An educational brand wants a self-assembly robot car kit, made for it under contract and sold to schools and hobbyists. Students from about 14 build the four-wheel car at a desk with a screwdriver and a small spanner, without soldering, and then program it. It should follow a line, avoid obstacles and obey a phone or a handheld remote.

The course teaches the STM32F103 microcontroller. Plug-on boards that schools already own must fit, so the controller keeps the Arduino Uno R3 pattern: 68.6 × 53.3 mm, four 3.2 mm holes, and socket rows 48.26 mm apart at 2.54 mm pitch. Students also need a place to try small circuits of their own.

The car runs indoors on smooth floors and tables. It must turn on the spot. The cells come out by hand for charging. One switch must stop all motion, even with a computer connected. Programs are loaded with the car fully built. Price matters a great deal: this is a cheap product, but it must survive being taken apart and rebuilt.

| Item | Target or limit |
|---|---|
| Yearly volume | 6,000 |
| Storage box, inside, leads included | 250 × 150 × 150 mm high |
| Mass with cells | 450 g at most |
| Supply | 7.4 V nominal, 4 W average |
| Running time | 1 h |
| Speed on the level | at least 0.35 m/s |
| Clearance under the car | at least 7 mm |
| Line to follow | black tape, 19 mm wide, on white |
| Obstacle ranging | 0.05 to 3 m, ahead and to 80° each side |
| Student's circuit | 20 g |
| Hand push at any connector | 20 N downward |
| Standards | CE marking, with radio and EMC |

The designer's answer:

**What the car has to push**

I budget 387 g, plus 20 g for the student's circuit, so the weight is about 4 N. Rolling at an assumed 5% takes 0.2 N, or 2 N mm at each of two driven wheels of 21 mm radius.

Turning on the spot is harder, because the undriven wheels slide sideways. The resisting moment is friction × weight × the distance of the mass centre from the driven axle. I estimate that distance at 13 mm, so 0.5 × 4 N × 13 mm = 26 N mm. Across a 106 mm track this is 0.25 N a wheel, or 5 N mm. The mass therefore belongs close to the driven axle.

The hardest load on the structure is the hand. Students push plugs home with 20 N, at the nose and at the tail.

**Two motors, not four**

Four gear motors would pull harder, though the wheels would still slide sideways in turns. They would also add 60 g, leaving 3 g of the mass limit, and raise the peak current to 4 × 1.2 + 0.9 = 5.7 A, above the 5 A that small cells give. Two motors peak at 3.3 A, or 3.7 A with full cells.

I drive the front wheels with bought TT gear motors, rated 0.03 N m and 0.08 N m stalled. That covers the 7 N mm above four times over. At 200 rpm without load, a 42 mm wheel runs at 0.44 m/s.

Wheel size follows from clearance. The motor brackets reach 12.7 mm below the axle, so a 42 mm wheel leaves 8.3 mm, and a 38 mm one would leave 6.3 mm and fail. A 65 mm wheel would lift everything by 11.5 mm, almost to the box's lid, and make the nose dip sooner in braking.

**A circuit board for a frame**

The nose needs lamps, an infrared obstacle sensor and connectors, so it needs a circuit board anyway. I extend that board into the whole deck: 1.6 mm FR4, 78 mm wide, from x = −89 to 117 with zero at the front axle. An acrylic deck of equal stiffness would be about 3 mm thick, heavier, and would still need a nose board.

The worst case is a push on the ranger's socket with the tail held. At the rear edge of the motor bracket slots 49.5 mm of width remains: 20 N × 52 mm ÷ (49.5 × 1.6² / 6) = 49 MPa, a small part of the laminate's strength of some 350 MPa.

With the tail free, 4 N × 13 mm ÷ 67 mm = 0.8 N at the ranger's socket already tips the nose down, and the line sensors would take the push. Two 22 mm nylon posts under the nose therefore serve as feet. They end 10.3 mm above the floor, with their front edges 72 mm ahead of the axle. When they touch the floor, the sensors' front edge has sunk 10.25 mm × 79 ÷ 72 = 11.2 mm and is still 1.9 mm clear. Tipped by these 8°, the car has the ranger's socket 78 mm ahead of the axle and the feet's edges 70 mm. The push then turns it further with 20 N × 8 mm = 160 N mm, but the weight holds it back with 4 N × 80 mm = 320 N mm, so the car tips no further. On the ranger's top edge the push falls 15 mm ahead of the feet, and its 300 N mm leave almost no margin. With the cells out the weight holds only about 280 N mm, so the tail must then be held until the feet are moved. With them 5 mm further forward, the push would make about 200 N mm against 300 N mm.

**Cells that can be reached**

From the nose back come the ranger's mast, the breadboard, the battery and the controller. Putting the controller over the battery would shorten the car by some 35 mm, but it would bury the cells. The box has the length, so only the flexible leads cross above the cells.

Two protected 14500 cells give 7.4 V × 0.8 Ah = 5.9 Wh, or 1.5 h at 4 W. Two 18650 cells would run longer, but add about 50 g behind the front axle for time nobody asked for.

The controller stands on 25 mm posts, which leaves room for the loop of the battery lead beneath it.

**Hanging the gear motors**

Each gearbox bears directly on the deck's underside, which takes the floor's upward push. The wheel runs about 25 mm outboard of the gearbox, so its tilting load still goes through the bolts and brackets. A steel bracket on each side passes through a slot and hooks over the deck. Two M3 × 25 bolts run through the outer bracket and the gearbox into threads in the inner bracket. There is no nut to hold in the narrow gap between the motors.

The inner bracket's flange stands 0.2 mm clear of the deck, so its threads can always meet the bolts. The outer bracket has 3.5 mm holes, so its flange can be pressed down before tightening.

**Free wheels on one rod**

The rear wheels turn on a 2.5 mm stainless rod in two brackets like the outer motor ones. PA6 bushes run dry on the steel, and soft TPU collars hold the wheels on. A push at the radio's socket puts about 15 N on one wheel: 15.5 N × 18 mm ÷ 1.53 mm³ = 180 MPa in the rod. Soft 304 yields near 205 MPa, so the margin is thin.

**Looking around, and looking low**

An SG90 servo pans an ultrasonic ranger 90° each way. The head, 16 g at about 25 mm radius, needs under 2 N mm to reach 500°/s in 0.05 s; the servo is rated 60 N mm. The mast is 40 mm high. On 25 mm posts the servo's bottom would be 7.5 mm above the deck, inside the 9.3 mm high nose plug.

The ranger looks out 106 mm above the floor and can miss low, near objects. The infrared pair in the nose looks out at 37 mm.

Two reflective sensors hang 13 mm above the floor, 28.6 mm apart. Their centres lie 4.8 mm outside each edge of the 19 mm tape.

**Processes at 6,000 a year**

The five circuit boards, and the plain servo and breadboard plates, are routed FR4 with inside corners of at least 0.6 mm radius. The brackets, 36,000 a year, are stamped from 1 mm zinc-plated DC01 and share one outline. Wheels, trim faces, caps, bushes and collars are moulded, with draft on the deeper walls and bores. The rear rod is cut from straightened wire, and the foam pad under the breadboard is die-cut. The wheels are ABS; the faces are PP, because their catches must flex. Both wheels share tyre and web and differ in the hub.

**Power and leads**

The shield carries one 5 A bridge for each motor, against 1.2 A stalled. The main switch works a transistor in the battery line. USB feeds the controller's 3.3 V regulator and its 5 V pin, because a school's board would otherwise get no 5 V. The shield feeds the same pin through a diode, which keeps USB off the servo, so the switch still stops motors and servo with a computer connected. The program holds the motors to a mean of 6 V.

Behind its diodes the pin has about 5 − 0.3 = 4.7 V. The USB fuse passes 0.5 A and the controller takes 0.1 A, which leaves 0.4 A for a school's board. Such a board may return 5 V to the analog inputs, which are made for 3.3 V. Each input therefore has a 330 Ω resistor in series and a Schottky diode to the 3.3 V line. That holds it to 3.3 + 0.3 = 3.6 V, at (5 − 3.6) ÷ 330 = 4.2 mA.

A seven-wire ribbon joins nose and shield. Four jumper wires rise in a free loop so that the head can turn. The motor leads pass through a window in the deck and are tied underneath. The battery plug is a larger type that fits no other socket.

Radio, ranger, servo, gear motors, posts, breadboard and battery holder are bought.

**Building and rebuilding**

Posts, axle brackets and battery holder go on the deck first, then gear motors, rod and wheels. The line board and breadboard follow, then the nose plug, which the servo will cover. Servo, controller, shield and head come next, then the other plugs and the cells. To remove a front wheel, pull off its face by the spokes, lift out the cap and undo one screw.

**Check against the brief**

- Volume: the processes suit 6,000 a year; the makers' capacity is to be confirmed. Price: not costed; a priced parts list is needed before release.
- Box: met. About 210 × 127 mm, plus the USB socket's overhang at the tail, and 136 mm high with the jumper loop.
- Mass: met by estimate, 387 g, or 407 g with the student's circuit.
- Supply: 7.4 V met; the 4 W average is to be tested.
- Running time: 1.5 h calculated, to be tested.
- Speed: met by calculation, about 0.43 m/s.
- Clearance: met, 8.3 mm under the brackets.
- Line: the spacing suits the tape; reading it is to be tested.
- Ranging: the sweep is met at 90° each side. The ranger is rated 20 mm to 4 m; to be tested on the car.
- Student's circuit: met, on the 170-point breadboard.
- Hand push: the deck passes by calculation, and the rear rod narrowly. The motor brackets, the servo's screws and the shafts of the servo and gear motors are to be tested. Standing free, the car tips onto the feet under its nose, which then carry (20 N × 78 mm − 4 N × 10 mm) ÷ 70 mm = 22 N. Their hold on the deck is to be tested at 24 N, the whole of push and weight. A push on the ranger's top edge has almost no margin against tipping further and is to be tested; with the cells out it misses, and the tail must be held. That stays open until the feet move forward. A push on a USB socket at the controller's tail edge misses too: 20 N × 20.5 mm = 410 N mm about the rear axle, against 4 N × 85 mm = 340 N mm, tips the car back. The rear axle must move back.
- Uno pattern: dimensions met on the controller. A school's board takes the shield's place and gets its 5 V from USB, 4.7 V and 0.4 A by calculation. The car then cannot drive, because the battery socket and the motor bridges are on the shield; on top of the shield, the upright plugs would block a full-size board. The controller's 5 V is to be tested, on battery and on USB.
- Turning on the spot: met by calculation, 7 of the rated 30 N mm.
- Stop switch, phone and remote control, cells removable by hand: provided, to be tested.
- Loading by USB: open. The controller's STM32F103 and USB socket aren't in the model yet.
- Repeated rebuilding: to be tested, above all the screws that cut their own threads.
- Students' assembly: the screws are cross-headed, the nuts and posts hexagonal. Boards and motor leads must come ready soldered; a build by 14-year-olds is to be tried.
- CE marking: to be tested. The motors have suppressors and the radio is a ready-made module.

I accept some weak spots. With the mass centre 13 mm behind the front axle and 42 mm high, the nose dips at 13/42 = 0.3 g, so the program takes 0.5 s over a reversal. The rear wheels scrub in turns, and hard ABS tyres grip modestly. Without encoders the car cannot correct unequal motors, except by following a line.

Should the car also drive with a school's board fitted? That would take a new shield layout and a new sharing of the controller's pins, most of which the car already uses. Both are still to be worked out.

design.py (build123d, millimetres) builds the pieces and their assembly, and ends with product, the parts list, where each made piece names the folder of its shop programs. Its other words: bodies: what moves as one, the first standing still; joins: how the copies of a body hold; joints: a tree, each at 0 in the pose drawn; rolls: how it runs on the floor; cables: drawn only; order: each copy with the way it comes from, and how far; show: about six seconds of the product at work; along: threaded on before the wire is fixed; yearly: how many are made in a year; spec: the ratings, loads, sizes and flows of such a product; drives: what moves each axis. Part 1 of 2:

FILE: design.py
"""STM32 four-wheel smart car kit: a circuit board for a chassis, two gear motors, a panning ranger."""
import math
from collections import namedtuple

from build123d import *


# x runs from nose to tail with 0 at the front axle; the car's left side is -y.
LEFT, RIGHT = -1, 1
SIDES = (LEFT, RIGHT)
ON_BASE = (Align.CENTER, Align.CENTER, Align.MIN)
HANGING = (Align.CENTER, Align.CENTER, Align.MAX)
BOARD = 1.6
M3, M3_HOLE = 3, 3.2
TAPPER, TAPPER_PILOT, TAPPER_HOLE = 2.2, 1.7, 2.4
DRAFT, BORE_DRAFT = 1, 0.55
RUN_PLAY, SLIP_PLAY, PRESS = 0.2, 0.1, 0.08  # on the diameter of moulded fits
SCREW_LONG, BOLT_LONG, NUT_HIGH, WASHER_T = 6, 25, 2.4, 0.5

# Wheels; z runs outward from the tyre's inner edge
WHEEL_R, WHEEL_Y, WHEEL_WIDE, WHEELBASE = 21, 40.6, 18.6, 98
AXLE_Z = WHEEL_R
TYRE_R, TYRE_INNER_R, TYRE_PARTING = 20.3, 18.8, 12.5
LUGS, LUG_WIDE, LUG_TOP, BLOCK_WIDE, BLOCK_FROM = 20, 3.4, 17.5, 4.8, 9.5
TREAD_RIBS, TREAD_RIB_FROM, TREAD_RIB_TO = 80, 5.5, 8.5
WEB_Z, WEB, WHEEL_RIBS = 13.2, 1.4, 6
FACE_R, FACE_T, SPOKES, SPOKE_WIDE, WINDOW_R = 14.6, 1.2, 6, 3, (6.2, 12)
STUD_R, STUD_D, FACE_HEX = 4.5, 1.4, 5.4
CATCHES, CATCH_TURN, CATCH_ARC, CATCH_T, BARB, BARB_ARC = 3, 90, 16, 1, 0.6, 12
BARB_RAMP = 0.7  # the barbs' backs slope, so that the face pulls off by its spokes
CATCH_Z, SKIRT_R = WEB_Z - WHEEL_WIDE, FACE_R - RUN_PLAY / 2
BARB_Z = CATCH_Z - BARB_RAMP
HUB_D, HUB_TOP, FRONT_HUB, CAP_HEX = 8, 17.2, 10.2, 4.3
HUB_BORE, CAP_STEM, BUSH_STEM, EARS = 4.8, 4, 9, (7.2, 1.2, 1)
ROD_D, ROD_LONG, ROD_CHAMFER, COLLAR_PLAY = 2.5, 127, 0.3, 0.15
COLLAR_D, COLLAR_LONG = 5.8, 3.5
COLLAR_GRIP, SPACER_D, SPACER_LONG = 0.3, 5, 4

# TT gear motor; x as the car's, z outward from the seam of its case
BOX_Y, BOX_HIGH, BOX_HALF, SEAM = 19.1, 22.5, 9.4, 0.3
BOX_FRONT, BOX_REAR, NECK_END, NECK_R, NECK_HALF, NUB_X = -26.5, 11.25, -38.5, 11.2, 8.7, -12
BOLT_X, BOLT_PITCH, BOLT_HOLE = -21.5, 17.5, 3.1  # the TT motor's mounting holes
BOLTS = [(BOLT_X, s * BOLT_PITCH / 2) for s in SIDES]
HOOK_X, HOOK_LONG, HOOK_WIDE, HOOK_HIGH = -33, 4, 4.8, 1.2
SHAFT_D, SHAFT_FLATS, SHAFT_SHOULDER, SHAFT_END = 5.4, 3.7, 11.1, 18.4  # the TT motor's double-D shaft
HUB_FLOOR = BOX_Y + SHAFT_END + WEB - WHEEL_Y
MOTOR_X, MOTOR_D, MOTOR_FLATS, MOTOR_LONG, MOTOR_TAIL = -26.8, 20, 15, 25, 2  # size 130
ROTOR_D, ROTOR_TAIL, STRAP_HOLE = 2, 1.5, 5  # the rotor's rear end runs free in a hole of the strap
TERMINAL = (-22.7, 7.9, -9)  # from the motor's face
STRAP_T, STRAP_WIDE, STRAP_END, STRAP_BEND, STRAP_R = 0.8, 14, -29.5, 3.5, 0.5
STRAP_TAIL, STRAP_WINDOW = MOTOR_X - MOTOR_LONG - MOTOR_TAIL, (HOOK_LONG + 0.6, HOOK_WIDE + 1.2)

# Chassis
DECK_Z = AXLE_Z + BOX_HIGH / 2
DECK_TOP = DECK_Z + BOARD
DECK_WIDE, NOSE_X, TAIL_X, ROUTER_R = 78, -89, 117, 0.6
TIE_SLOTS, TIE_SLOT, TIE_Y = (-39, 21), (7, 3.5), 35.5
WIRE_WINDOWS, WIRE_WINDOW, WIRE_Y = (52.7, 80.5), (6, 8.6), 32.4
SLIT_X, SLIT = 39.5, (2.5, 7)
SPARE_HOLES = [(x, s * 24.4) for x in (64.5, 113.5) for s in SIDES]
TAIL_SLOT_AT, TAIL_SLOT = (113.5, 11.7), (3, 4.5)
CABLE_TIE_X, CABLE_TIE_Y, CABLE_TIE = 7.5, 4.2, (2.5, 1)

# Bracket; the origin is the axle hole, on the leg's inner face
SHEET, BEND_R, LEG_WIDE, LEG_BELOW = 1, 0.5, 11, 12.7
FLANGE_Z, FLANGE_WIDE, EAR_FROM, FLANGE_END = DECK_TOP - AXLE_Z, 14, 1.3, 7.5
FLANGE_HOLES = [(s * 3.8, 4.4) for s in SIDES]
SETTING_HOLE = 3.5  # the flange is pressed down on the deck before the motor bolts are drawn tight
LEG_R, FLANGE_RADII = 0.8, (0.5, 0.9, 1.4)
ROD_HOLE, REAR_LEG_Y = ROD_D + 0.2, 35.1
THREAD_COLLAR = 1.1  # drawn out of the inner motor brackets and tapped for the bolts
HOOK_PLAY = 0.2  # between an inner bracket's flange and the deck, so that its threads always meet the bolts
TAPPED_HOLES = [y - HOOK_PLAY for _, y in BOLTS]

# Posts, M3
POST_FLATS, MAST, TALL_POST, SHORT_POST = 4.7, 40, 25, 11
POST_THREAD, POST_DRILLED, TAP_DRILL = 7, 8.5, 2.5
POST_FACE_D, POST_MOUTH_D = 4.5, 3.3
MAST_AT = [(-76.7, s * 5.4) for s in SIDES]
LINE_POST_AT = (-76.7, 0)
FOOT, FEET_AT = 22, [(-70, s * 26) for s in SIDES]  # when the nose tips, they meet the floor before the line sensors do

# Line board
LINE_X, LINE_WIDE = (-80.5, -60.5), 36
LINE_Z = DECK_Z - SHORT_POST - BOARD

# Breadboard, 170 points
BREAD_X, BREAD = -17, (35, 47, 8.5)
BREAD_PAD, PAD_R, PAD_HOLE = 1.5, 1, 6
BREAD_POSTS = [(s * 11.5, 0) for s in SIDES]
BREAD_Z = DECK_TOP + SHORT_POST

# Holder for two protected 14500 cells: IEC R6 (AA) in diameter, 14.5 at most, and 52 to 53 long
HOLDER_AT, HOLDER, HOLDER_WALL, CRADLE_D = (29.4, -3.7), (32.2, 57.5, 14.5), 1.2, 14.6
HOLDER_SCREWS, HOLDER_RIDGE = [(0, s * 15) for s in SIDES], 3
CELL_D, CELL_LONG, CELL_X, EYELET_HEAD = 14.3, 52, 7.6, 0.4
EYELET_RECESS_D, EYELET_RECESS = 7.6, 0.4
EYELET_R, SPRING_WIRE, SPRING_R = 2, 0.6, (5.4, 2.7)
CELL_Z = HOLDER_WALL + CRADLE_D / 2
CELL_ROOM = HOLDER[1] - 2 * HOLDER_WALL
SPRING_LONG = CELL_ROOM - CELL_LONG - 2 * EYELET_HEAD

# Controller and shield, in the coordinates of the Arduino Uno R3 outline
UNO_X, UNO_LONG, UNO_WIDE, SHIELD_FROM, SHIELD_GAP = 118.5, 68.58, 53.34, 7.5, 11.6
UNO_NOSE = [(66.04, 0), (66.04, 2.54), (UNO_LONG, 5.08), (UNO_LONG, 37.85), (66.04, 40.39), (66.04, 51.82), (64.52, UNO_WIDE)]
UNO_HOLES = [(66.04, 7.62), (66.04, 35.56), (13.97, 2.54), (15.24, 50.8)]
CONTROLLER_Z = DECK_TOP + TALL_POST
SHIELD_Z = CONTROLLER_Z + BOARD + SHIELD_GAP

# Mast plate and SG90 servo; the servo's origin is its shaft, level with the top of its ears
PLATE_Z, PLATE_X, PLATE_WIDE, PLATE_NOSE_R = DECK_TOP + MAST, (-81, -44), 36, 11.5
SERVO_X, SERVO_Y, SERVO_WINDOW, EAR_PITCH = -53.4, 5.4, (12.5, 23), 28
SERVO, SERVO_TOP, TOWER_TOP, EAR_T, EAR_SPAN = (12, 22.6, 22), 4.5, 8.5, 2.5, 32.4
SPLINE, SPLINE_TOP, HORN_TOP, HORN_HOLES = (4.8, 0.25, 21), 11.65, 12.65, [(0, s * 10) for s in SIDES]

# Head; it looks along -x
HEAD_TURN, PAN = 47, 90
HEAD_X, HEAD_WIDE = (-18, 15), 32
RANGER, CAN_D, CAN_LONG, CAN_PITCH = (45, 20), 16, 12, 26.4  # HC-SR04
RADIO = (15.5, 37)

# Wires and connectors: 2.54 headers, JST XH and JST VH
BATTERY_WIRE, WIRE, THIN_WIRE = 1.6, 1.4, 1.2  # AWG 22, 24 and 26
PITCH, PIN, CONTACT, PIN_HOLE, TAIL = 2.54, 0.6, 0.56, 1, BOARD + 1.3
SOCKET_HIGH, ENGAGED, HEADER_HIGH, JUMPER_HIGH = 8.5, 6, 2.5, 14
LAMP_R, LAMP_REACH, INFRARED_REACH = 2.9, 3.81, 1.27
XH_PITCH, XH_END, XH_Y, XH_HIGH, XH_FLOOR, XH_WALL, XH_TOP = 2.5, 2.45, (-3.4, 2.35), 7, 1.5, 0.7, 9.3
VH_PITCH, VH_PIN, VH_HOLE, VH_LONG, VH_Y, VH_FLOOR, VH_HIGH, VH_TOP = 3.96, 1.14, 1.7, 7.86, (-4.8, 2), 3.2, 10.9, 16.5
VH_LOCK = (5.4, 1.7, 9.4)


def row(count, pitch=PITCH):
    return [((k - (count - 1) / 2) * pitch, 0) for k in range(count)]


def grid(across, along):
    return [(a * across / 2, b * along / 2) for a in SIDES for b in SIDES]


class Seat(namedtuple("Seat", "x y turn pins drill", defaults=[PIN_HOLE])):
    """Where a soldered piece stands on its board, its pins and the size of their holes."""

    @property
    def place(self):
        return Location((self.x, self.y, BOARD), self.turn)

    @property
    def holes(self):
        return [tuple((self.place * Pos(*pin)).position)[:2] for pin in self.pins]


KEY_PINS, SENSOR_PINS = grid(6.5, 4.5), grid(2.8, PITCH)
DIP_ROWS, DIP_BODY, DIP_LIFT = 3 * PITCH, (6.4, 9.6, 3.3), 0.6  # DIP-8
DIP_PINS = [(s * DIP_ROWS / 2, y) for s in SIDES for y, _ in row(4)]
LINK_X, LINK_ROOM = -70.5, 0.5  # the post sets the line board's height, and the link's tails have room to spare
DECK_SEATS = {
    "nose": Seat(-57, 0, -90, row(7, XH_PITCH)), "link": Seat(LINK_X, 0, 90, row(4)),
    "left lamp": Seat(-75.5, -19.8, -90, row(2)), "right lamp": Seat(-75.5, 19.8, -90, row(2)),
    "emitter": Seat(-82, -3.6, -90, row(2)), "receiver": Seat(-82, 3.6, -90, row(2))}
LINE_SEATS = {"link": Seat(LINK_X, 0, 90, row(4)), "left": Seat(-76, -14.3, 0, SENSOR_PINS), "right": Seat(-76, 14.3, 0, SENSOR_PINS)}
UNO_SEATS = {
    "low": Seat(54.61, 50.8, 180, row(8)), "high": Seat(30.23, 50.8, 180, row(10)),
    "power": Seat(36.83, 2.54, 0, row(8)), "analog": Seat(57.15, 2.54, 0, row(6))}
CONTROLLER_SEATS = {**UNO_SEATS, "reset": Seat(6, 49.5, 0, KEY_PINS)}
SHIELD_SEATS = {
    **UNO_SEATS, "nose": Seat(64.3, 20.4, -90, row(7, XH_PITCH)), "battery": Seat(53.7, 10.2, 90, row(2, VH_PITCH), VH_HOLE),
    "right motor": Seat(53, 31.6, 90, row(2, XH_PITCH)), "left motor": Seat(53, 40.4, 90, row(2, XH_PITCH)),
    "servo": Seat(59.5, 38.7, 90, row(3)), "ranger": Seat(58.4, 20.4, 90, row(4)), "radio": Seat(10, 46.7, 90, row(4)),
    "key": Seat(15.3, 26.8, 90, KEY_PINS), "switch": Seat(9.5, 20.6, 90, row(3)), "remote": Seat(10.5, 35.5, -90, row(3)),
    "right driver": Seat(44.4, 16.4, 0, DIP_PINS), "left driver": Seat(44.4, 27.4, 0, DIP_PINS)}
HEAD_SEATS = {"ranger": Seat(-14, 0, 90, row(4)), "lead": Seat(12.5, 4.5, 90, row(4))}

# Frames of the groups
deck_at, line_at = Pos(0, 0, DECK_Z), Pos(0, 0, LINE_Z)
controller_at = Location((UNO_X, UNO_WIDE / 2, CONTROLLER_Z), 180)
shield_at = Location((UNO_X, UNO_WIDE / 2, SHIELD_Z), 180)
bread_at, holder_at = Pos(BREAD_X, 0, BREAD_Z), Pos(*HOLDER_AT, DECK_TOP)
servo_at = Pos(SERVO_X, SERVO_Y, PLATE_Z)
spline_at = servo_at * Rot(0, 0, HEAD_TURN)
head_at = spline_at * Pos(0, 0, HORN_TOP)
box_at = {s: Pos(0, s * BOX_Y, AXLE_Z) * Rot(-90 * s, 0, 0) for s in SIDES}
front_at = {s: Pos(0, s * WHEEL_Y, AXLE_Z) * Rot(-90 * s, 0, 0) for s in SIDES}
rear_at = {s: Pos(WHEELBASE, 0, 0) * front_at[s] for s in SIDES}
rear_bracket_at = {s: Location((WHEELBASE, s * REAR_LEG_Y, AXLE_Z), 90 + 90 * s) for s in SIDES}
OVER = Rot(180, 0, 0)


def plan(place):
    return place.position.X, place.position.Y


TALL_POSTS = [plan(controller_at * Pos(*p)) for p in UNO_HOLES]
BREAD_POSTS_AT = [plan(bread_at * Pos(*p)) for p in BREAD_POSTS]
HOLDER_SCREWS_AT = [plan(holder_at * Pos(*p)) for p in HOLDER_SCREWS]
CABLE_TIE_HOLES = [(CABLE_TIE_X, s * CABLE_TIE_Y) for s in SIDES]
REAR_SCREWS_AT = [plan(rear_bracket_at[s] * Pos(*p)) for s in SIDES for p in FLANGE_HOLES]


def drill_pins(seats):
    """Drills the board that is being built for the pieces on those seats."""
    for seat in seats.values():
        with BuildSketch() as holes:
            with Locations(*seat.holes):
                Circle(seat.drill / 2)
        extrude(holes.sketch, amount=BOARD, mode=Mode.SUBTRACT)


def hexagon(flats, rotation=0):
    with BuildSketch() as sketch:
        RegularPolygon(flats / 2, 6, major_radius=False, rotation=rotation)
    return sketch.sketch


def flatted(diameter, flats):
    """A circle with two flats, square to y."""
    with BuildSketch() as sketch:
        Circle(diameter / 2)
        Rectangle(diameter + 1, flats, mode=Mode.INTERSECT)
    return sketch.sketch


def serrated(diameter, depth, count):
    """A straight knurl or a spline."""
    with BuildSketch() as sketch:
        Polygon(*[Vector(diameter / 2 - depth * (k % 2), 0).rotate(Axis.Z, 180 * k / count) for k in range(2 * count)], align=None)
    return sketch.sketch


def section(*points):
    """A half section (r, z) to be revolved about z."""
    with BuildSketch(Plane.XZ) as sketch:
        with BuildLine():
            Polyline(*points, close=True)
        make_face()
    return sketch.sketch


def drafted(diameter, z0, z1, sized_at=None):
    """A moulded bore or journal that narrows from z0 to z1. It has its diameter at z1, or at sized_at."""
    sized_at = z1 if sized_at is None else sized_at
    slope = math.copysign(math.tan(math.radians(BORE_DRAFT)), z0 - z1)
    return section((0, z0), *[(diameter / 2 + slope * (z - sized_at), z) for z in (z0, z1)], (0, z1))


# Boards

def make_chassis_board():
    half, bend_room, inner_leg = DECK_WIDE / 2, BEND_R + 0.05, BOX_Y - BOX_HALF - SHEET - THREAD_COLLAR
    with BuildPart() as board:
        with BuildSketch() as outline:
            with BuildLine():
                Polyline((NOSE_X + half, -half), (TAIL_X, -half), (TAIL_X, half), (NOSE_X + half, half))
                ThreePointArc((NOSE_X + half, half), (NOSE_X, 0), (NOSE_X + half, -half))
            make_face()
            fillet(outline.vertices().group_by(Axis.X)[-1], 2)
            cut_outs = [((TAIL_X, 0), (8, SLIT[0]))]
            for s in SIDES:
                cut_outs += [((x, s * TIE_Y), TIE_SLOT) for x in TIE_SLOTS]
                cut_outs += [((x, s * WIRE_Y), WIRE_WINDOW) for x in WIRE_WINDOWS]
                cut_outs += [((SLIT_X, s * half), (SLIT[0], 2 * SLIT[1])), ((TAIL_SLOT_AT[0], s * TAIL_SLOT_AT[1]), TAIL_SLOT)]
                # Room for the legs of the outer and inner motor bracket and of the axle bracket
                for x, y0, y1 in ((BOLT_X, BOX_Y + BOX_HALF - bend_room, half + 2), (BOLT_X, inner_leg - bend_room, BOX_Y - BOX_HALF + bend_room),
                                  (WHEELBASE, REAR_LEG_Y - bend_room, REAR_LEG_Y + SHEET + bend_room)):
                    cut_outs.append(((x, s * (y0 + y1) / 2), (LEG_WIDE + 0.4, y1 - y0)))
            for centre, size in cut_outs:
                with Locations(centre):
                    RectangleRounded(*size, ROUTER_R, mode=Mode.SUBTRACT)
        extrude(amount=BOARD)
        with Locations(*MAST_AT, LINE_POST_AT, *FEET_AT, *TALL_POSTS, *BREAD_POSTS_AT, *HOLDER_SCREWS_AT, *REAR_SCREWS_AT, *SPARE_HOLES, *CABLE_TIE_HOLES):
            Hole(M3_HOLE / 2)
        drill_pins(DECK_SEATS)
    return board.part


def make_line_board():
    with BuildPart() as board:
        with BuildSketch():
            with Locations((sum(LINE_X) / 2, 0)):
                RectangleRounded(LINE_X[1] - LINE_X[0], LINE_WIDE, ROUTER_R)
        extrude(amount=BOARD)
        with Locations(LINE_POST_AT):
            Hole(M3_HOLE / 2)
        drill_pins(LINE_SEATS)
    return board.part


def uno_board(tail_x, holes, seats):
    with BuildPart() as board:
        with BuildSketch():
            Polygon((tail_x, 0), *UNO_NOSE, (tail_x, UNO_WIDE), align=None)
        extrude(amount=BOARD)
        fillet(board.edges().filter_by(Axis.Z), 1)
        with Locations(*holes):
            Hole(M3_HOLE / 2)
        drill_pins(seats)
    return board.part


def make_controller_board():
    return uno_board(0, UNO_HOLES, CONTROLLER_SEATS)


def make_shield_board():
    return uno_board(SHIELD_FROM, UNO_HOLES[:2], SHIELD_SEATS)


def make_servo_plate():
    with BuildPart() as plate:
        with BuildSketch() as outline:
            with Locations((sum(PLATE_X) / 2, 0)):
                Rectangle(PLATE_X[1] - PLATE_X[0], PLATE_WIDE)
            fillet(outline.vertices().group_by(Axis.X)[0], PLATE_NOSE_R)
            fillet(outline.vertices().group_by(Axis.X)[-1], 1)
            with Locations((SERVO_X, 0)):
                RectangleRounded(*SERVO_WINDOW, ROUTER_R, mode=Mode.SUBTRACT)
        extrude(amount=BOARD)
        with Locations(*MAST_AT):
            Hole(M3_HOLE / 2)
        with Locations(*[(SERVO_X, s * EAR_PITCH / 2) for s in SIDES]):
            Hole(TAPPER_PILOT / 2)
    return plate.part


def make_head_board():
    with BuildPart() as board:
        with BuildSketch():
            with Locations((sum(HEAD_X) / 2, 0)):
                RectangleRounded(HEAD_X[1] - HEAD_X[0], HEAD_WIDE, 1.5)
        extrude(amount=BOARD)
        Hole(2.5)  # clears the horn's screw
        with Locations(*HORN_HOLES):
            Hole(TAPPER_HOLE / 2)
        drill_pins(HEAD_SEATS)
    return board.part


def make_breadboard_plate():
    with BuildPart() as plate:
        with BuildSketch():
            RectangleRounded(BREAD[0] + 1, BREAD[1] + 1, 1)
        extrude(amount=BOARD)
        with Locations(*BREAD_POSTS):
            Hole(M3_HOLE / 2)
    return plate.part


def make_foam_pad():
    with BuildPart() as pad:
        with BuildSketch():
            RectangleRounded(BREAD[0], BREAD[1], PAD_R)
            with Locations(*BREAD_POSTS):
                Circle(PAD_HOLE / 2, mode=Mode.SUBTRACT)  # room for the screw heads
        extrude(amount=BREAD_PAD)
    return pad.part


# Metal pieces

def bracket_body():
    """Leg and flange, with the holes that both kinds of bracket have."""
    with BuildPart() as bracket:
        with BuildSketch(Plane.YZ) as side:
            Polygon((-SHEET, -LEG_BELOW), (0, -LEG_BELOW), (0, FLANGE_Z), (EAR_FROM + 1, FLANGE_Z),
                    (EAR_FROM + 1, FLANGE_Z + SHEET), (-SHEET, FLANGE_Z + SHEET), align=None)
            fillet(side.vertices().sort_by_distance((0, FLANGE_Z, 0))[0], BEND_R)
            fillet(side.vertices().sort_by_distance((-SHEET, FLANGE_Z + SHEET, 0))[0], BEND_R + SHEET)
        extrude(amount=LEG_WIDE / 2, both=True)
        fillet(bracket.edges().filter_by(Axis.Y).group_by(Axis.Z)[0], LEG_R)
        with BuildSketch(Plane.XY.offset(FLANGE_Z)) as flange:
            half = [(LEG_WIDE / 2, BEND_R), (LEG_WIDE / 2, EAR_FROM), (FLANGE_WIDE / 2, EAR_FROM), (FLANGE_WIDE / 2, FLANGE_END)]
            Polygon(*half, *[(-x, y) for x, y in reversed(half)], align=None)
            for corner, radius in zip(half[1:], FLANGE_RADII):
                fillet([flange.vertices().sort_by_distance((s * corner[0], corner[1], 0))[0] for s in SIDES], radius)
        extrude(amount=SHEET)
        with Locations(*[(x, y, FLANGE_Z) for x, y in FLANGE_HOLES]):
            Hole(M3_HOLE / 2, depth=2 * SHEET)
        with BuildSketch(Plane.XZ):
            Circle(ROD_HOLE / 2)
        extrude(amount=SHEET, mode=Mode.SUBTRACT)
    return bracket.part


def make_bracket():
    with BuildPart() as bracket:
        add(bracket_body())
        with BuildSketch(Plane.XZ):
            with Locations(*[(0, y) for _, y in BOLTS]):
                Circle(SETTING_HOLE / 2)
        extrude(amount=SHEET, mode=Mode.SUBTRACT)
    return bracket.part


def make_tapped_bracket():
    with BuildPart() as bracket:
        add(bracket_body())
        for d, mode in ((M3 + SHEET, Mode.ADD), (M3, Mode.SUBTRACT)):
            with BuildSketch(Plane.XZ):
                with Locations(*[(0, y) for y in TAPPED_HOLES]):
                    Circle(d / 2)
            extrude(amount=SHEET + THREAD_COLLAR, mode=mode)
    return bracket.part


def make_rear_axle():
    with BuildPart() as axle:
        Cylinder(ROD_D / 2, ROD_LONG)
        chamfer(axle.edges().filter_by(GeomType.CIRCLE), ROD_CHAMFER)
    return axle.part


# Wheels

def at_catches(half_section, arc, mode=Mode.ADD):
    """Revolves the section through that arc at each catch of the wheel's face."""
    for k in range(CATCHES):
        revolve(Rot(0, 0, CATCH_TURN + 360 * k / CATCHES - arc / 2) * half_section, revolution_arc=arc, mode=mode)


def wheel_body(hub_from):
    """The hollow tyre with its web, ribs and a solid hub."""
    floor, lean = WEB_Z + WEB, math.tan(math.radians(DRAFT))
    with BuildPart() as wheel:
        with BuildSketch(Plane.XZ):
            with BuildLine():
                RadiusArc((TYRE_R - 0.7, 0), (TYRE_R - 0.1, 1), -1.2)
                Polyline((TYRE_R - 0.1, 1), (TYRE_R, TREAD_RIB_TO), (TYRE_R + 0.3, TREAD_RIB_TO), (TYRE_R + 0.35, TYRE_PARTING))
                RadiusArc((TYRE_R + 0.35, TYRE_PARTING), (FACE_R + 2.2, 16.7), -4.6)
                Polyline((FACE_R + 2.2, 16.7), (FACE_R + 1.7, 16.7), (FACE_R + 1.5, WHEEL_WIDE - 0.6), (FACE_R + BARB, WHEEL_WIDE - 0.6),
                         (FACE_R + 0.5, HUB_TOP), (FACE_R + 0.05, HUB_TOP - 0.5), (FACE_R, floor),
                         (HUB_D / 2, floor), (HUB_D / 2 - 0.2, HUB_TOP), (0, HUB_TOP), (0, hub_from),
                         (HUB_D / 2 - (WEB_Z - hub_from) * lean * 0.6, hub_from), (HUB_D / 2, WEB_Z), (FACE_R + 1.3, WEB_Z), (FACE_R + 1.6, 15),
                         (FACE_R + 2.2, 15))
                RadiusArc((FACE_R + 2.2, 15), (TYRE_INNER_R - 0.15, TYRE_PARTING), 3)
                Polyline((TYRE_INNER_R - 0.15, TYRE_PARTING), (TYRE_INNER_R, 0), (TYRE_R - 0.7, 0))
            make_face()
        revolve()
        # Slots in the web for the face's catches
        slot = (SKIRT_R - 1.9, SKIRT_R + 0.05)
        at_catches(section(*[(r, WEB_Z - 1) for r in slot], *[(r, floor + 1) for r in reversed(slot)]), CATCH_ARC + 2, Mode.SUBTRACT)
        # Ribs under the web, from the hub outward
        with BuildSketch(Plane.XY.offset(WEB_Z)):
            with PolarLocations((FACE_R + HUB_D / 2) / 2, WHEEL_RIBS):
                Rectangle(FACE_R - HUB_D / 2 + 1, 1.1)
        extrude(amount=-3, taper=DRAFT)
        with Locations((0, 0, HUB_TOP)):
            Box(HUB_D + 1, EARS[1] + RUN_PLAY, EARS[2], align=HANGING, mode=Mode.SUBTRACT)  # takes the ears of the cap or bush
    return wheel.part


def tread_pitch():
    """One shoulder lug, the low block behind it and its share of the ribbed band."""
    shoulder = TYRE_PARTING + 2.7
    with BuildPart() as tread:
        with BuildSketch(Plane.XY.offset(TYRE_PARTING)):
            with Locations((WHEEL_R - 0.9, 0)):
                Rectangle(1.8, LUG_WIDE)
        extrude(amount=shoulder - TYRE_PARTING, taper=DRAFT)
        with BuildSketch(Plane.XY.offset(shoulder - 0.1)):
            with Locations((WHEEL_R - 1.65, 0)):
                Rectangle(3, LUG_WIDE - 0.3)
        extrude(amount=LUG_TOP - shoulder + 0.1, taper=8)
        with BuildSketch(Plane.XY.offset(TYRE_PARTING)):
            with Locations((WHEEL_R - 0.7, 0)):
                Rectangle(1.4, BLOCK_WIDE)
        extrude(amount=BLOCK_FROM - TYRE_PARTING, taper=DRAFT)
        with BuildSketch(Plane.XY.offset(TREAD_RIB_TO)):
            with PolarLocations(TYRE_R, TREAD_RIBS // LUGS, angular_range=360 / LUGS):
                Rectangle(0.5, 0.8)
        extrude(amount=TREAD_RIB_FROM - TREAD_RIB_TO, taper=DRAFT)
    return tread.part


def hub_bore(bottom):
    """The seat of the bush with its lead-in, and the coring below it."""
    r, seat = HUB_BORE / 2, HUB_TOP - CAP_STEM
    return section((0, seat), (r, seat), (r, HUB_TOP - 0.3), (r + 0.3, HUB_TOP), (0, HUB_TOP)) + drafted(HUB_BORE, seat, bottom, seat)


def make_front_wheel():
    socket = FRONT_HUB + HUB_FLOOR - WEB
    mouth_play = SLIP_PLAY + socket * math.tan(math.radians(BORE_DRAFT))
    with BuildPart() as wheel:
        add(wheel_body(-FRONT_HUB))
        revolve(drafted(HUB_BORE, HUB_TOP, HUB_FLOOR, HUB_TOP - CAP_STEM), mode=Mode.SUBTRACT)
        # The TT shaft slips in, and its flats drive the wheel
        for play, depth, taper in ((mouth_play, socket, BORE_DRAFT), (mouth_play + 0.6, 0.3, 45)):
            extrude(Pos(0, 0, -FRONT_HUB) * flatted(SHAFT_D + play, SHAFT_FLATS + play), amount=depth, taper=taper, mode=Mode.SUBTRACT)
        Hole(TAPPER_HOLE / 2)  # a screw draws the hub's floor onto the shaft's end
        with PolarLocations(0, LUGS):
            add(tread_pitch())
    return wheel.part


def make_rear_wheel():
    seat = HUB_TOP - BUSH_STEM
    with BuildPart() as wheel:
        add(wheel_body(0))
        revolve(hub_bore(seat), mode=Mode.SUBTRACT)
        revolve(drafted(ROD_D + 1, 0, seat), mode=Mode.SUBTRACT)
        with PolarLocations(0, LUGS):
            add(tread_pitch())
    return wheel.part


def make_wheel_face():
    r, skirt, tip = SKIRT_R, WEB_Z + WEB - WHEEL_WIDE, BARB_Z - 1.6
    with BuildPart() as face:
        revolve(section((0, 0), (r - 0.4, 0), (r - 0.1, -0.3), (r, -FACE_T), (r - 0.05, skirt + 0.3), (r - 0.3, skirt), (r - 1, skirt),
                        (r - 1.05, -FACE_T), (0, -FACE_T)))
        # Three catches spring out under the wheel's web
        at_catches(section((r - 2, -FACE_T), (r + 1, -FACE_T), (r + 1, skirt), (r - 2, skirt)), CATCH_ARC + 10, Mode.SUBTRACT)
        at_catches(section((r - CATCH_T - 0.05, -FACE_T), (r, -FACE_T), (r, tip), (r - CATCH_T + 0.05, tip)), CATCH_ARC)
        at_catches(section((r - 0.3, CATCH_Z), (r, CATCH_Z), (r + BARB, BARB_Z), (r + BARB, BARB_Z - 0.3), (r - 0.05, tip + 0.1), (r - 0.3, tip + 0.1)), BARB_ARC)
        with BuildSketch() as windows:
            Circle(WINDOW_R[1])
            RegularPolygon(WINDOW_R[0], SPOKES, major_radius=False, mode=Mode.SUBTRACT)
            with PolarLocations(0, SPOKES // 2, angular_range=180):
                Rectangle(2 * FACE_R, SPOKE_WIDE, mode=Mode.SUBTRACT)
            fillet(windows.vertices(), 0.8)
            add(hexagon(FACE_HEX, 90))
            with PolarLocations(STUD_R, SPOKES, 90):
                Circle(STUD_D / 2)
        extrude(amount=-FACE_T, mode=Mode.SUBTRACT)
    return face.part


def hub_insert(diameter, stem):
    """A hexagon that fills the middle of the face, on a stem that goes into the hub. The face shuts its two ears in."""
    with BuildPart() as insert:
        Cylinder(diameter / 2, CAP_STEM, align=HANGING)
        if stem > CAP_STEM:
            revolve(drafted(diameter, -CAP_STEM, -stem, -CAP_STEM))
        chamfer(insert.edges().sort_by(Axis.Z)[0], 0.3)
        Box(*EARS, align=HANGING)
        extrude(hexagon(CAP_HEX, 90), amount=WHEEL_WIDE - HUB_TOP)
    return insert.part


def make_hub_cap():
    """It has play in the hub: with the face off it lifts out, and the driver reaches the wheel's screw."""
    with BuildPart() as cap:
        add(hub_insert(HUB_BORE - RUN_PLAY, CAP_STEM))
        Cylinder(1.1, CAP_STEM, align=HANGING, mode=Mode.SUBTRACT)  # cored
    return cap.part


def make_hub_bush():
    with BuildPart() as bush:
        add(hub_insert(HUB_BORE + PRESS, BUSH_STEM))
        revolve(drafted(ROD_D + RUN_PLAY, -BUSH_STEM, WHEEL_WIDE - HUB_TOP, 0), mode=Mode.SUBTRACT)
    return bush.part


def make_axle_collar():
    """Soft; a ring in the middle of its bore grips the rod."""
    r, bore, waist = COLLAR_D / 2, (ROD_D - PRESS) / 2, (ROD_D - COLLAR_GRIP) / 2
    with BuildPart() as collar:
        revolve(section((bore + 0.3, 0), (r - 0.1, 0), (r, COLLAR_LONG / 2), (r - 0.1, COLLAR_LONG), (bore + 0.3, COLLAR_LONG),
                        (bore, COLLAR_LONG - 0.3), (waist, COLLAR_LONG / 2), (bore, 0.3)))
    return collar.part


# Bought: gear motor, servo, fasteners

def make_gearbox():
    middle, length = (BOX_FRONT + BOX_REAR) / 2, BOX_REAR - BOX_FRONT
    with BuildPart() as box:
        with BuildSketch() as outline:
            with Locations((middle, 0)):
                Rectangle(length, BOX_HIGH)
            fillet(outline.vertices().group_by(Axis.X)[-1], 2.6)
            fillet(outline.vertices().group_by(Axis.X)[0], 0.6)
        extrude(amount=BOX_HALF, both=True)
        extrude(Plane.YZ.offset(NECK_END) * flatted(2 * NECK_R, 2 * NECK_HALF), amount=BOX_FRONT + 1 - NECK_END)
        with BuildSketch(Plane.XZ):
            Polygon((HOOK_X - HOOK_LONG, NECK_HALF), (HOOK_X, NECK_HALF), (HOOK_X, NECK_HALF + HOOK_HIGH),
                    (HOOK_X - 1.2, NECK_HALF + HOOK_HIGH), align=None)
            mirror(about=Plane.XZ)
        extrude(amount=HOOK_WIDE / 2, both=True)
        # The seam between the halves of the case
        with BuildSketch():
            with Locations(((NECK_END + BOX_REAR) / 2, 0)):
                Rectangle(BOX_REAR - NECK_END + 1, BOX_HIGH + 1)
                RectangleRounded(BOX_REAR - NECK_END - 2 * SEAM, BOX_HIGH - 2 * SEAM, 2.6 - SEAM, mode=Mode.SUBTRACT)
        extrude(amount=SEAM / 2, both=True, mode=Mode.SUBTRACT)
        with Locations((0, 0, BOX_HALF)):
            Cone(4, 3.8, 1, align=ON_BASE)
        with Locations((NUB_X, 0, BOX_HALF)):
            Cone(2.1, 1.9, 1.9, align=ON_BASE)
        fillet(box.edges().sort_by(Axis.Z)[-1], 1)
        extrude(Plane.YZ.offset(MOTOR_X) * flatted(MOTOR_D, MOTOR_FLATS), amount=-MOTOR_LONG, mode=Mode.SUBTRACT)
        Cylinder((SHAFT_D + SLIP_PLAY) / 2, SHAFT_END, align=ON_BASE, mode=Mode.SUBTRACT)
        with Locations(*BOLTS):
            Hole(BOLT_HOLE / 2)
    return box.part


def make_gearbox_shaft():
    with BuildPart() as shaft:
        Cylinder(SHAFT_D / 2, SHAFT_SHOULDER, align=ON_BASE)
        extrude(Pos(0, 0, SHAFT_SHOULDER) * flatted(SHAFT_D, SHAFT_FLATS), amount=SHAFT_END - SHAFT_SHOULDER)
        chamfer(shaft.edges().group_by(Axis.Z)[-1], 0.3)
        with Locations((0, 0, SHAFT_END)):
            Hole(TAPPER_PILOT / 2, depth=8)  # the wheel's screw cuts its thread here
    return shaft.part


def make_motor_can():
    """Its face is at x = 0, toward the gears."""
    x, y, z = TERMINAL
    with BuildPart() as can:
        extrude(Plane.YZ * flatted(MOTOR_D, MOTOR_FLATS), amount=-MOTOR_LONG)
        fillet(can.edges().group_by(Axis.X)[0], 0.8)
        for r, length in ((5, MOTOR_TAIL), (ROTOR_D / 2, MOTOR_TAIL + ROTOR_TAIL)):
            with BuildSketch(Plane.YZ.offset(-MOTOR_LONG)):
                Circle(r)
            extrude(amount=-length)
        with Locations((x, y, z), (x, -y, z)):
            Box(2, 0.4, 4, align=ON_BASE)
    return can.part


def make_motor_strap():
    with BuildPart() as strap:
        with BuildSketch(Plane.XZ):
            for grow, mode in ((STRAP_T, Mode.ADD), (0, Mode.SUBTRACT)):
                RectangleRounded(2 * (grow - STRAP_TAIL), 2 * (NECK_HALF + grow), STRAP_BEND + grow, mode=mode)
        extrude(amount=STRAP_WIDE / 2, both=True)
        split(bisect_by=Plane.YZ.offset(STRAP_END), keep=Keep.BOTTOM)
        fillet(strap.edges().filter_by(Axis.Z).group_by(Axis.X)[-1], STRAP_R)
        with BuildSketch():
            with Locations((HOOK_X - STRAP_WINDOW[0] / 2, 0)):
                RectangleRounded(*STRAP_WINDOW, STRAP_R)
        extrude(amount=BOX_HALF + 1, both=True, mode=Mode.SUBTRACT)
        with BuildSketch(Plane.YZ.offset(STRAP_TAIL)):
            Circle(STRAP_HOLE / 2)
        extrude(amount=-STRAP_T, mode=Mode.SUBTRACT)
    return strap.part


def make_servo_case():
    wide, long, high = SERVO
    bottom = SERVO_TOP - high
    with BuildPart() as case:
        with Locations((0, -SERVO_Y, bottom)):
            Box(wide, long, high, align=ON_BASE)
        fillet(case.edges(), 0.6)
        with BuildSketch():
            with Locations((0, -SERVO_Y)):
                RectangleRounded(wide, EAR_SPAN, 0.6)
                with GridLocations(0, EAR_PITCH, 1, 2):
                    Circle(TAPPER_HOLE / 2, mode=Mode.SUBTRACT)
                with GridLocations(0, EAR_SPAN - 1, 1, 2):
                    Rectangle(1.2, 2, mode=Mode.SUBTRACT)
        extrude(amount=-EAR_T)
        with BuildSketch(Plane.XY.offset(SERVO_TOP - 1)):
            Circle(wide / 2 - 0.2)
            with Locations((0, -wide / 2)):
                Circle(2.8)
        extrude(amount=TOWER_TOP - SERVO_TOP + 1)
        # Seams of the three-part case
        for z in (bottom + 4, -EAR_T - 1.5):
            with BuildSketch(Plane.XY.offset(z)):
                with Locations((0, -SERVO_Y)):
                    Rectangle(wide + 1, long + 1)
                    RectangleRounded(wide - 0.4, long - 0.4, 0.5, mode=Mode.SUBTRACT)
            extrude(amount=0.3, mode=Mode.SUBTRACT)
        with Locations((0, long / 2 - SERVO_Y, bottom + 2.8)):
            Box(4, 2, 1.5, mode=Mode.SUBTRACT)  # the lead's outlet
        with Locations((0, 0, TOWER_TOP)):
            Hole(SPLINE[0] / 2 + 0.03, depth=TOWER_TOP - 2)
    return case.part


def make_servo_output():
    with BuildPart() as shaft:
        with Locations((0, 0, 2)):
            Cylinder(SPLINE[0] / 2, TOWER_TOP - 2, align=ON_BASE)
        extrude(Pos(0, 0, SPLINE_TOP) * serrated(*SPLINE), amount=TOWER_TOP - 1 - SPLINE_TOP)  # SG90 spline
        with Locations((0, 0, SPLINE_TOP)):
            Hole(TAPPER_PILOT / 2, depth=6.5)
    return shaft.part


def make_servo_horn():
    with BuildPart() as horn:
        with Locations((0, 0, HORN_TOP)):
            Cylinder(3.5, HORN_TOP - TOWER_TOP - 0.3, align=HANGING)
        with BuildSketch(Plane.XY.offset(HORN_TOP)):
            SlotOverall(28, 5, rotation=90)
        extrude(amount=-2)
        extrude(serrated(*SPLINE), amount=SPLINE_TOP, mode=Mode.SUBTRACT)
        Hole(TAPPER_HOLE / 2)
        with Locations(*HORN_HOLES):
            Hole(TAPPER_PILOT / 2)
    return horn.part


def screw(d, length, head_d, head_high, point=False):
    """A cross-recessed screw; its head stands on z = 0."""
    tip = [(0.1 * d, -length), (d / 2, 0.8 * d - length)] if point else [(0.38 * d, -length), (d / 2, 0.12 * d - length)]
    with BuildPart() as part:
        with BuildSketch(Plane.XZ):
            with BuildLine():
                Polyline((0.29 * head_d, head_high), (0, head_high), (0, -length), *tip, (d / 2, 0), (head_d / 2, 0), (head_d / 2, 0.45 * head_high))
                RadiusArc((head_d / 2, 0.45 * head_high), (0.29 * head_d, head_high), -0.35 * head_d)
            make_face()
        revolve()
        for turn in (0, 90):
            with BuildSketch(Plane.XZ.rotated((0, 0, turn))):
                Polygon((-d / 2, head_high), (-0.1 * d, head_high - d / 2), (0.1 * d, head_high - d / 2), (d / 2, head_high), align=None)
            extrude(amount=0.1 * d, both=True, mode=Mode.SUBTRACT)
    return part.part


def post(length):
    """A hexagon of brass or nylon, tapped M3 from each end; a short one is tapped right through."""
    corner, edge, point = POST_FLATS / math.sqrt(3) + 0.1, POST_FACE_D / 2, 0.3 * TAP_DRILL
    mouth = [(0, 0), (POST_MOUTH_D / 2, 0), (M3 / 2, (POST_MOUTH_D - M3) / 2)]
    with BuildPart() as part:
        extrude(hexagon(POST_FLATS), amount=length)
        revolve(section((0, 0), (edge, 0), (corner, corner - edge), (corner, length - corner + edge), (edge, length), (0, length)), mode=Mode.INTERSECT)
        if length < 2 * POST_DRILLED:
            revolve(section(*mouth, *[(r, length - z) for r, z in reversed(mouth)]), mode=Mode.SUBTRACT)
        else:
            hole = [*mouth, (M3 / 2, POST_THREAD), (TAP_DRILL / 2, POST_THREAD), (TAP_DRILL / 2, POST_DRILLED), (0, POST_DRILLED + point)]
            revolve(section(*hole), mode=Mode.SUBTRACT)
            revolve(section(*[(r, length - z) for r, z in hole]), mode=Mode.SUBTRACT)
    return part.part


def make_nut():
    top = WASHER_T + NUT_HIGH
    with BuildPart() as nut:
        extrude(hexagon(5.5), amount=top)
        revolve(section((0, 0), (3.3, 0), (3.3, top - 0.35), (2.7, top), (0, top)), mode=Mode.INTERSECT)
        Cylinder(3.25, WASHER_T, align=ON_BASE)  # its captive lock washer, flat as it lies when the nut is tight
        Hole(M3 / 2)
    return nut.part


def make_axle_spacer():
    with BuildPart() as spacer:
        Cylinder(SPACER_D / 2, SPACER_LONG, align=ON_BASE)
        Hole(ROD_HOLE / 2)
    return spacer.part


def make_cable_tie():
    """z = 0 is the deck's underside; the motor leads lie between it and the loop."""
    wide, thick = CABLE_TIE
    with BuildPart() as tie:
        with BuildSketch(Plane.YZ):
            with Locations((0, (BOARD - WIRE) / 2)):
                RectangleRounded(2 * CABLE_TIE_Y, BOARD + WIRE + 2 * thick, thick)
                Rectangle(2 * (CABLE_TIE_Y - thick), BOARD + WIRE, mode=Mode.SUBTRACT)
        extrude(amount=wide / 2, both=True)
        with Locations((0, 0, -WIRE)):
            Box(4.5, 4.5, 3.5, align=HANGING)
    return tie.part


# Bought: connectors and other soldered pieces

def pins(places, across=PIN):
    with BuildSketch() as sketch:
        with Locations(*places):
            Rectangle(across, across)
    return sketch.sketch


def pin_socket(count, tail=TAIL):
    with BuildPart() as socket:
        Box(count * PITCH, HEADER_HIGH, SOCKET_HIGH, align=ON_BASE)
        with Locations(*row(count)):
            Box(1.5, HEADER_HIGH, 0.4, align=ON_BASE, mode=Mode.SUBTRACT)  # it stands on a foot between each two pins
        extrude(pins(row(count)), amount=0.4)
        extrude(pins(row(count)), amount=-tail)
        extrude(Pos(0, 0, SOCKET_HIGH) * pins(row(count), CONTACT), amount=-ENGAGED, mode=Mode.SUBTRACT)
        with BuildSketch(Plane.XY.offset(SOCKET_HIGH)):
            with Locations(*row(count)):
                Rectangle(1.6, 1.6)
        extrude(amount=-0.6, taper=35, mode=Mode.SUBTRACT)
    return socket.part


def stacking_socket(count, gap):
    """Its tails reach the floor of a socket on a board that lies that gap below."""
    return pin_socket(count, BOARD + gap - SOCKET_HIGH + ENGAGED)


def pin_header(count):
    with BuildPart() as header:
        Box(count * PITCH, HEADER_HIGH, HEADER_HIGH, align=ON_BASE)
        extrude(Pos(0, 0, -TAIL) * pins(row(count)), amount=TAIL + HEADER_HIGH + ENGAGED)
    return header.part


def jumper_plug(count):
    top = HEADER_HIGH + JUMPER_HIGH
    with BuildPart() as plug:
        with Locations((0, 0, HEADER_HIGH)):
            Box(count * PITCH, HEADER_HIGH, JUMPER_HIGH, align=ON_BASE)
        extrude(Pos(0, 0, HEADER_HIGH) * pins(row(count), CONTACT), amount=ENGAGED + 0.5, mode=Mode.SUBTRACT)
        with Locations(*[(x, 0, top) for x, _ in row(count)]):
            Box(1.8, 1.8, 3, mode=Mode.SUBTRACT)
        with Locations(*[(x, HEADER_HIGH / 2, top - 7) for x, _ in row(count)]):
            Box(1.4, 0.6, 2, mode=Mode.SUBTRACT)  # windows of the contacts' catches
    return plug.part


def xh_outline(count, inset):
    with BuildSketch() as sketch:
        with Locations((0, sum(XH_Y) / 2)):
            Rectangle((count - 1) * XH_PITCH + 2 * (XH_END - inset), XH_Y[1] - XH_Y[0] - 2 * inset)
    return sketch.sketch


def xh_keys(count, width):
    ends = row(count, XH_PITCH)
    with BuildSketch(Plane.XY.offset(3)) as sketch:
        with Locations(*[(x, XH_Y[1] - XH_WALL / 2) for x, _ in (ends[0], ends[-1])]):
            Rectangle(width, XH_WALL)
    return sketch.sketch


def xh_socket(count):
    with BuildPart() as socket:
        extrude(xh_outline(count, 0), amount=XH_HIGH)
        extrude(Pos(0, 0, XH_FLOOR) * xh_outline(count, XH_WALL), amount=XH_HIGH, mode=Mode.SUBTRACT)
        extrude(xh_keys(count, 1.2), amount=XH_HIGH, mode=Mode.SUBTRACT)
        with Locations(*[(x, y) for x, _ in row(count, XH_PITCH) for y in XH_Y]):
            Box(1.4, 2 * XH_WALL, 0.7, align=ON_BASE, mode=Mode.SUBTRACT)  # flux vents along its foot
        extrude(Pos(0, 0, -TAIL) * pins(row(count, XH_PITCH)), amount=TAIL + ENGAGED)
    return socket.part


def xh_plug(count):
    with BuildPart() as plug:
        extrude(Pos(0, 0, XH_FLOOR) * xh_outline(count, XH_WALL), amount=XH_TOP - XH_FLOOR)
        extrude(Pos(0, 0, XH_TOP) * xh_outline(count, 0.1), amount=-0.8)
        extrude(xh_keys(count, 1), amount=XH_TOP - 3.4)
        extrude(pins(row(count, XH_PITCH), CONTACT), amount=ENGAGED + 0.3, mode=Mode.SUBTRACT)
        with Locations(*[(x, 0, XH_TOP) for x, _ in row(count, XH_PITCH)]):
            Box(1.8, 2.2, 3, mode=Mode.SUBTRACT)
    return plug.part


def vh_outline():
    with BuildSketch() as sketch:
        with Locations((0, sum(VH_Y) / 2)):
            Rectangle(VH_LONG, VH_Y[1] - VH_Y[0])
    return sketch.sketch


def make_battery_socket():
    with BuildPart() as socket:
        extrude(vh_outline(), amount=VH_FLOOR)
        with Locations((0, VH_Y[1])):
            Box(*VH_LOCK, align=(Align.CENTER, Align.MIN, Align.MIN))  # this wall lets the plug on one way only
        extrude(Pos(0, 0, -TAIL) * pins(row(2, VH_PITCH), VH_PIN), amount=TAIL + VH_HIGH)
    return socket.part


def make_battery_plug():
    wide, thick, high = VH_LOCK
    with BuildPart() as plug:
        extrude(Pos(0, 0, VH_FLOOR) * vh_outline(), amount=VH_TOP - VH_FLOOR)
        with BuildSketch(Plane.YZ):
            with Locations((VH_Y[1], high)):
                Polygon((0, 0.3), (thick, 0.3), (thick, -3.5), (thick + 1, -3.5), (thick + 1, 5.5), (thick, 5.5), (thick, 1.5), (0, 1.5), align=None)
        extrude(amount=wide / 2 - 0.5, both=True)
        extrude(pins(row(2, VH_PITCH), VH_PIN - PIN + CONTACT), amount=VH_HIGH + 0.3, mode=Mode.SUBTRACT)
        with Locations(*[(x, 0, VH_TOP) for x, _ in row(2, VH_PITCH)]):
            Box(2.8, 2.8, 6, mode=Mode.SUBTRACT)
    return plug.part


def bent_lead(reach):
    with BuildPart() as lead:
        with BuildSketch(Plane.YZ) as side:
            half = PIN / 2
            Polygon((-half, -TAIL), (half, -TAIL), (half, LAMP_R + half), (-reach, LAMP_R + half), (-reach, LAMP_R - half), (-half, LAMP_R - half), align=None)
            fillet(side.vertices().sort_by_distance((half, LAMP_R + half, 0))[0], PIN)
        extrude(amount=half, both=True)
    return lead.part


def lens(reach):
    """The body of a 5 mm lamp or phototransistor that lies on the board; it looks along -y."""
    flange = LAMP_R
    with BuildPart() as diode:
        with BuildSketch(Plane.XY.offset(flange)):
            with BuildLine():
                Polyline((2.5, -reach - 6.1), (2.5, -reach - 1), (flange, -reach - 1), (flange, -reach), (0, -reach), (0, -reach - 8.6))
                RadiusArc((0, -reach - 8.6), (2.5, -reach - 6.1), -2.5)
            make_face()
        revolve(axis=Axis((0, 0, flange), (0, 1, 0)))
    return diode.part


def infrared_diode():
    with BuildPart() as diode:
        add(lens(INFRARED_REACH))
        with Locations(*row(2)):
            add(bent_lead(INFRARED_REACH))
    return diode.part


def make_line_sensor():
    with BuildPart() as sensor:
        Box(6.4, 4.9, 6.5, align=ON_BASE)
        with Locations(*[(s * 1.4, 0, 6.5) for s in SIDES]):
            Hole(1.1, depth=0.6)
        with Locations(*[(0, s * 2.45, 1) for s in SIDES]):
            Box(0.6, 0.6, 6, align=ON_BASE, mode=Mode.SUBTRACT)
        extrude(pins(SENSOR_PINS), amount=-TAIL)
    return sensor.part


def make_key():
    with BuildPart() as key:
        Box(6, 6, 3.5, align=ON_BASE)
        with Locations(*[(x, y, 3.5) for x, y in grid(4.2, 4.2)]):
            Cylinder(0.5, 0.6)
        extrude(Pos(0, 0, -TAIL) * pins(KEY_PINS), amount=TAIL + 2)
    return key.part


def make_key_button():
    with BuildPart() as button:
        with Locations((0, 0, 3.5)):
            Cone(1.8, 1.65, 2, align=ON_BASE)
        fillet(button.edges().sort_by(Axis.Z)[-1], 0.4)
    return button.part


def make_main_switch():
    with BuildPart() as switch:
        Box(10, 2.5, 6.4, align=ON_BASE)
        with Locations((0, 0, 6.4)):
            Box(4.4, 1.5, 2, mode=Mode.SUBTRACT)
        extrude(pins(row(3)), amount=-TAIL)
    return switch.part


def make_switch_knob():
    with BuildPart() as knob:
        with Locations((-1, 0, 5.4)):
            Box(2.4, 1.5, 3, align=ON_BASE)
    return knob.part


def make_motor_driver():
    wide, long, high = DIP_BODY
    with BuildPart() as chip:
        with Locations((0, 0, DIP_LIFT)):
            Box(wide, long, high, align=ON_BASE)
        chamfer(chip.edges().group_by(Axis.Z)[-1], 0.3)
        with Locations((0, long / 2, DIP_LIFT + high)):
            Cylinder(0.8, 1.2, mode=Mode.SUBTRACT)  # marks the end of pin 1
        with Locations(*DIP_PINS):
            Box(0.3, 1.4, DIP_LIFT + high / 2, align=ON_BASE)  # the shoulders of its legs stand on the board
            Box(0.3, 0.5, TAIL, align=HANGING)
        with Locations(*[(0, y, DIP_LIFT + high / 2) for y, _ in row(4)]):
            Box(DIP_ROWS, 1.4, 0.3, align=HANGING)
    return chip.part


def make_remote_receiver():
    with BuildPart() as receiver:
        with Locations((0, -0.5, 3.5)):
            Box(6.2, 3.4, 7.2, align=ON_BASE)
        with Locations((0, -1.7, 7.8)):
            Sphere(2.2, rotation=(90, 0, 0))
        extrude(Pos(0, 0, -TAIL) * pins(row(3)), amount=TAIL + 3.5)
    return receiver.part

# Bought: modules. The origin is the mouth of their socket, and their board lies along x.

def module_header(side):
    """Four bent pins; the module's board lies on that side of the socket."""
    with BuildPart() as header:
        with Locations((0, side * (HEADER_HIGH / 2 + 1.4), 0.6)):
            Box(4 * PITCH, HEADER_HIGH, HEADER_HIGH)
        with Locations(*[(x, side * 0.7, 0.6) for x, _ in row(4)]):
            Box(PIN, 2, PIN)
        extrude(Pos(0, 0, 0.6) * pins(row(4)), amount=-ENGAGED - 0.6)
    return header.part


MODULE_Y, MODULE_FOOT = HEADER_HIGH + 1.4, -1
RANGER_FACE, RANGER_MIDDLE = MODULE_Y + BOARD, MODULE_FOOT + RANGER[1] / 2


def make_ranger_board():
    with BuildPart() as board:
        with BuildSketch(Plane.XZ.offset(-MODULE_Y)):
            with Locations((0, RANGER_MIDDLE)):
                Rectangle(*RANGER)
                with GridLocations(RANGER[0] - 4, RANGER[1] - 3.4, 2, 2):
                    Circle(1, mode=Mode.SUBTRACT)
        extrude(amount=-BOARD)
        with Locations(*[(x, MODULE_Y, RANGER_MIDDLE + 2) for x in (-15, 0, 15)]):
            Box(4, 1.5, 9, align=(Align.CENTER, Align.MAX, Align.CENTER))  # chips
        with Locations(*[(x, RANGER_FACE, 0.6) for x, _ in row(4)]):
            Cone(0.8, 0.3, 1, rotation=(-90, 0, 0), align=ON_BASE)  # the soldered ends of its pins
    return board.part


def make_transducer_can():
    r = CAN_D / 2
    with BuildPart() as can:
        revolve(section((0, 0), (r, 0), (r, CAN_LONG), (r - 1.5, CAN_LONG), (r - 1.5, CAN_LONG - 1.5), (0, CAN_LONG - 1.5)))
        fillet(can.edges().group_by(Axis.Z)[-1].sort_by(SortBy.RADIUS)[-1], 0.6)
    return can.part


def make_transducer_mesh():
    r = CAN_D / 2 - 1.5
    with BuildPart() as mesh:
        with Locations((0, 0, CAN_LONG - 1.5)):
            Cylinder(r, 0.8, align=ON_BASE)
        with BuildSketch(Plane.XY.offset(CAN_LONG - 0.7)):
            with Locations(*[p for p in GridLocations(1.3, 1.3, 9, 9).local_locations if p.position.length < r - 0.8]):
                Rectangle(0.9, 0.9)
        extrude(amount=-0.4, mode=Mode.SUBTRACT)
    return mesh.part


def make_ranger_crystal():
    with BuildPart() as crystal:
        with BuildSketch():
            SlotOverall(11, 4.6)
        extrude(amount=0.5)
        with BuildSketch():
            SlotOverall(10, 3.7)
        extrude(amount=3.5)
        fillet(crystal.edges().group_by(Axis.Z)[-1], 0.5)
    return crystal.part


RADIO_FACE = 0.8 - MODULE_Y


def make_radio_board():
    with BuildPart() as board:
        with Locations((0, -MODULE_Y, MODULE_FOOT + 0.5)):
            Box(RADIO[0], 1.2, RADIO[1], align=(Align.CENTER, Align.MAX, Align.MIN))
        with Locations((0, -MODULE_Y, RADIO[1] - 1)):
            Box(13, 0.8, 27, align=(Align.CENTER, Align.MIN, Align.MAX))
        with Locations(*[(s * 6.5, RADIO_FACE, 11 + 1.5 * k) for s in SIDES for k in range(13)]):
            Box(1.2, 1.2, 0.8, mode=Mode.SUBTRACT)  # castellations
        for x, z, wide, high in ((2, 6, 2.9, 1.6), (-2.5, 4.5, 0.8, 1.6), (-4, 4.5, 0.8, 1.6), (5.5, 5, 0.8, 1.6), (-5.5, 7, 1.6, 0.8)):
            with Locations((x, -MODULE_Y, z)):
                Box(wide, 0.8, high, align=(Align.CENTER, Align.MIN, Align.CENTER))  # regulator, resistors and lamp
    return board.part


def make_radio_chip():
    with BuildPart() as chip:
        Box(4.5, 4.5, 0.9, align=ON_BASE)
    return chip.part


def make_radio_crystal():
    with BuildPart() as crystal:
        Box(3.2, 2.5, 0.8, align=ON_BASE)
    return crystal.part


def make_radio_antenna():
    turns, step, high, track = 10, 1.15, 3, 0.5
    with BuildPart() as antenna:
        with BuildSketch():
            with GridLocations(step, 0, turns, 1):
                Rectangle(track, high)
            with Locations(*[(x, (-1) ** k * (high - track) / 2) for k, (x, _) in enumerate(row(turns - 1, step))]):
                Rectangle(step, track)
        extrude(amount=0.15)
    return antenna.part


# Bought: breadboard and battery

def make_breadboard():
    wide, long, high = BREAD
    with BuildPart() as board:
        Box(wide, long, high, align=ON_BASE)
        fillet(board.edges().filter_by(Axis.Z), 0.6)
        with BuildSketch(Plane.XY.offset(high)):
            Rectangle(2.8, 30)
            with GridLocations(0, 36.5, 1, 2):
                Circle(1.8)
        extrude(amount=-3, mode=Mode.SUBTRACT)
        # Dovetails that join one breadboard to the next
        for x, y, turn, mode in ((-wide / 2, 0, 90, Mode.ADD), (0, long / 2, 0, Mode.ADD), (wide / 2, 0, 90, Mode.SUBTRACT), (0, -long / 2, 0, Mode.SUBTRACT)):
            with BuildSketch():
                with Locations(Location((x, y, 0), turn)):
                    Polygon((-1.5, 0), (1.5, 0), (2, 1.4), (-2, 1.4), align=None)
            extrude(amount=5.5, mode=mode)
        with BuildSketch(Plane.XY.offset(high)):
            with GridLocations(7 * PITCH, 0, 2, 1):
                with GridLocations(PITCH, PITCH, 5, 17):
                    Rectangle(1.1, 1.1)
        extrude(amount=-5, mode=Mode.SUBTRACT)
    return board.part
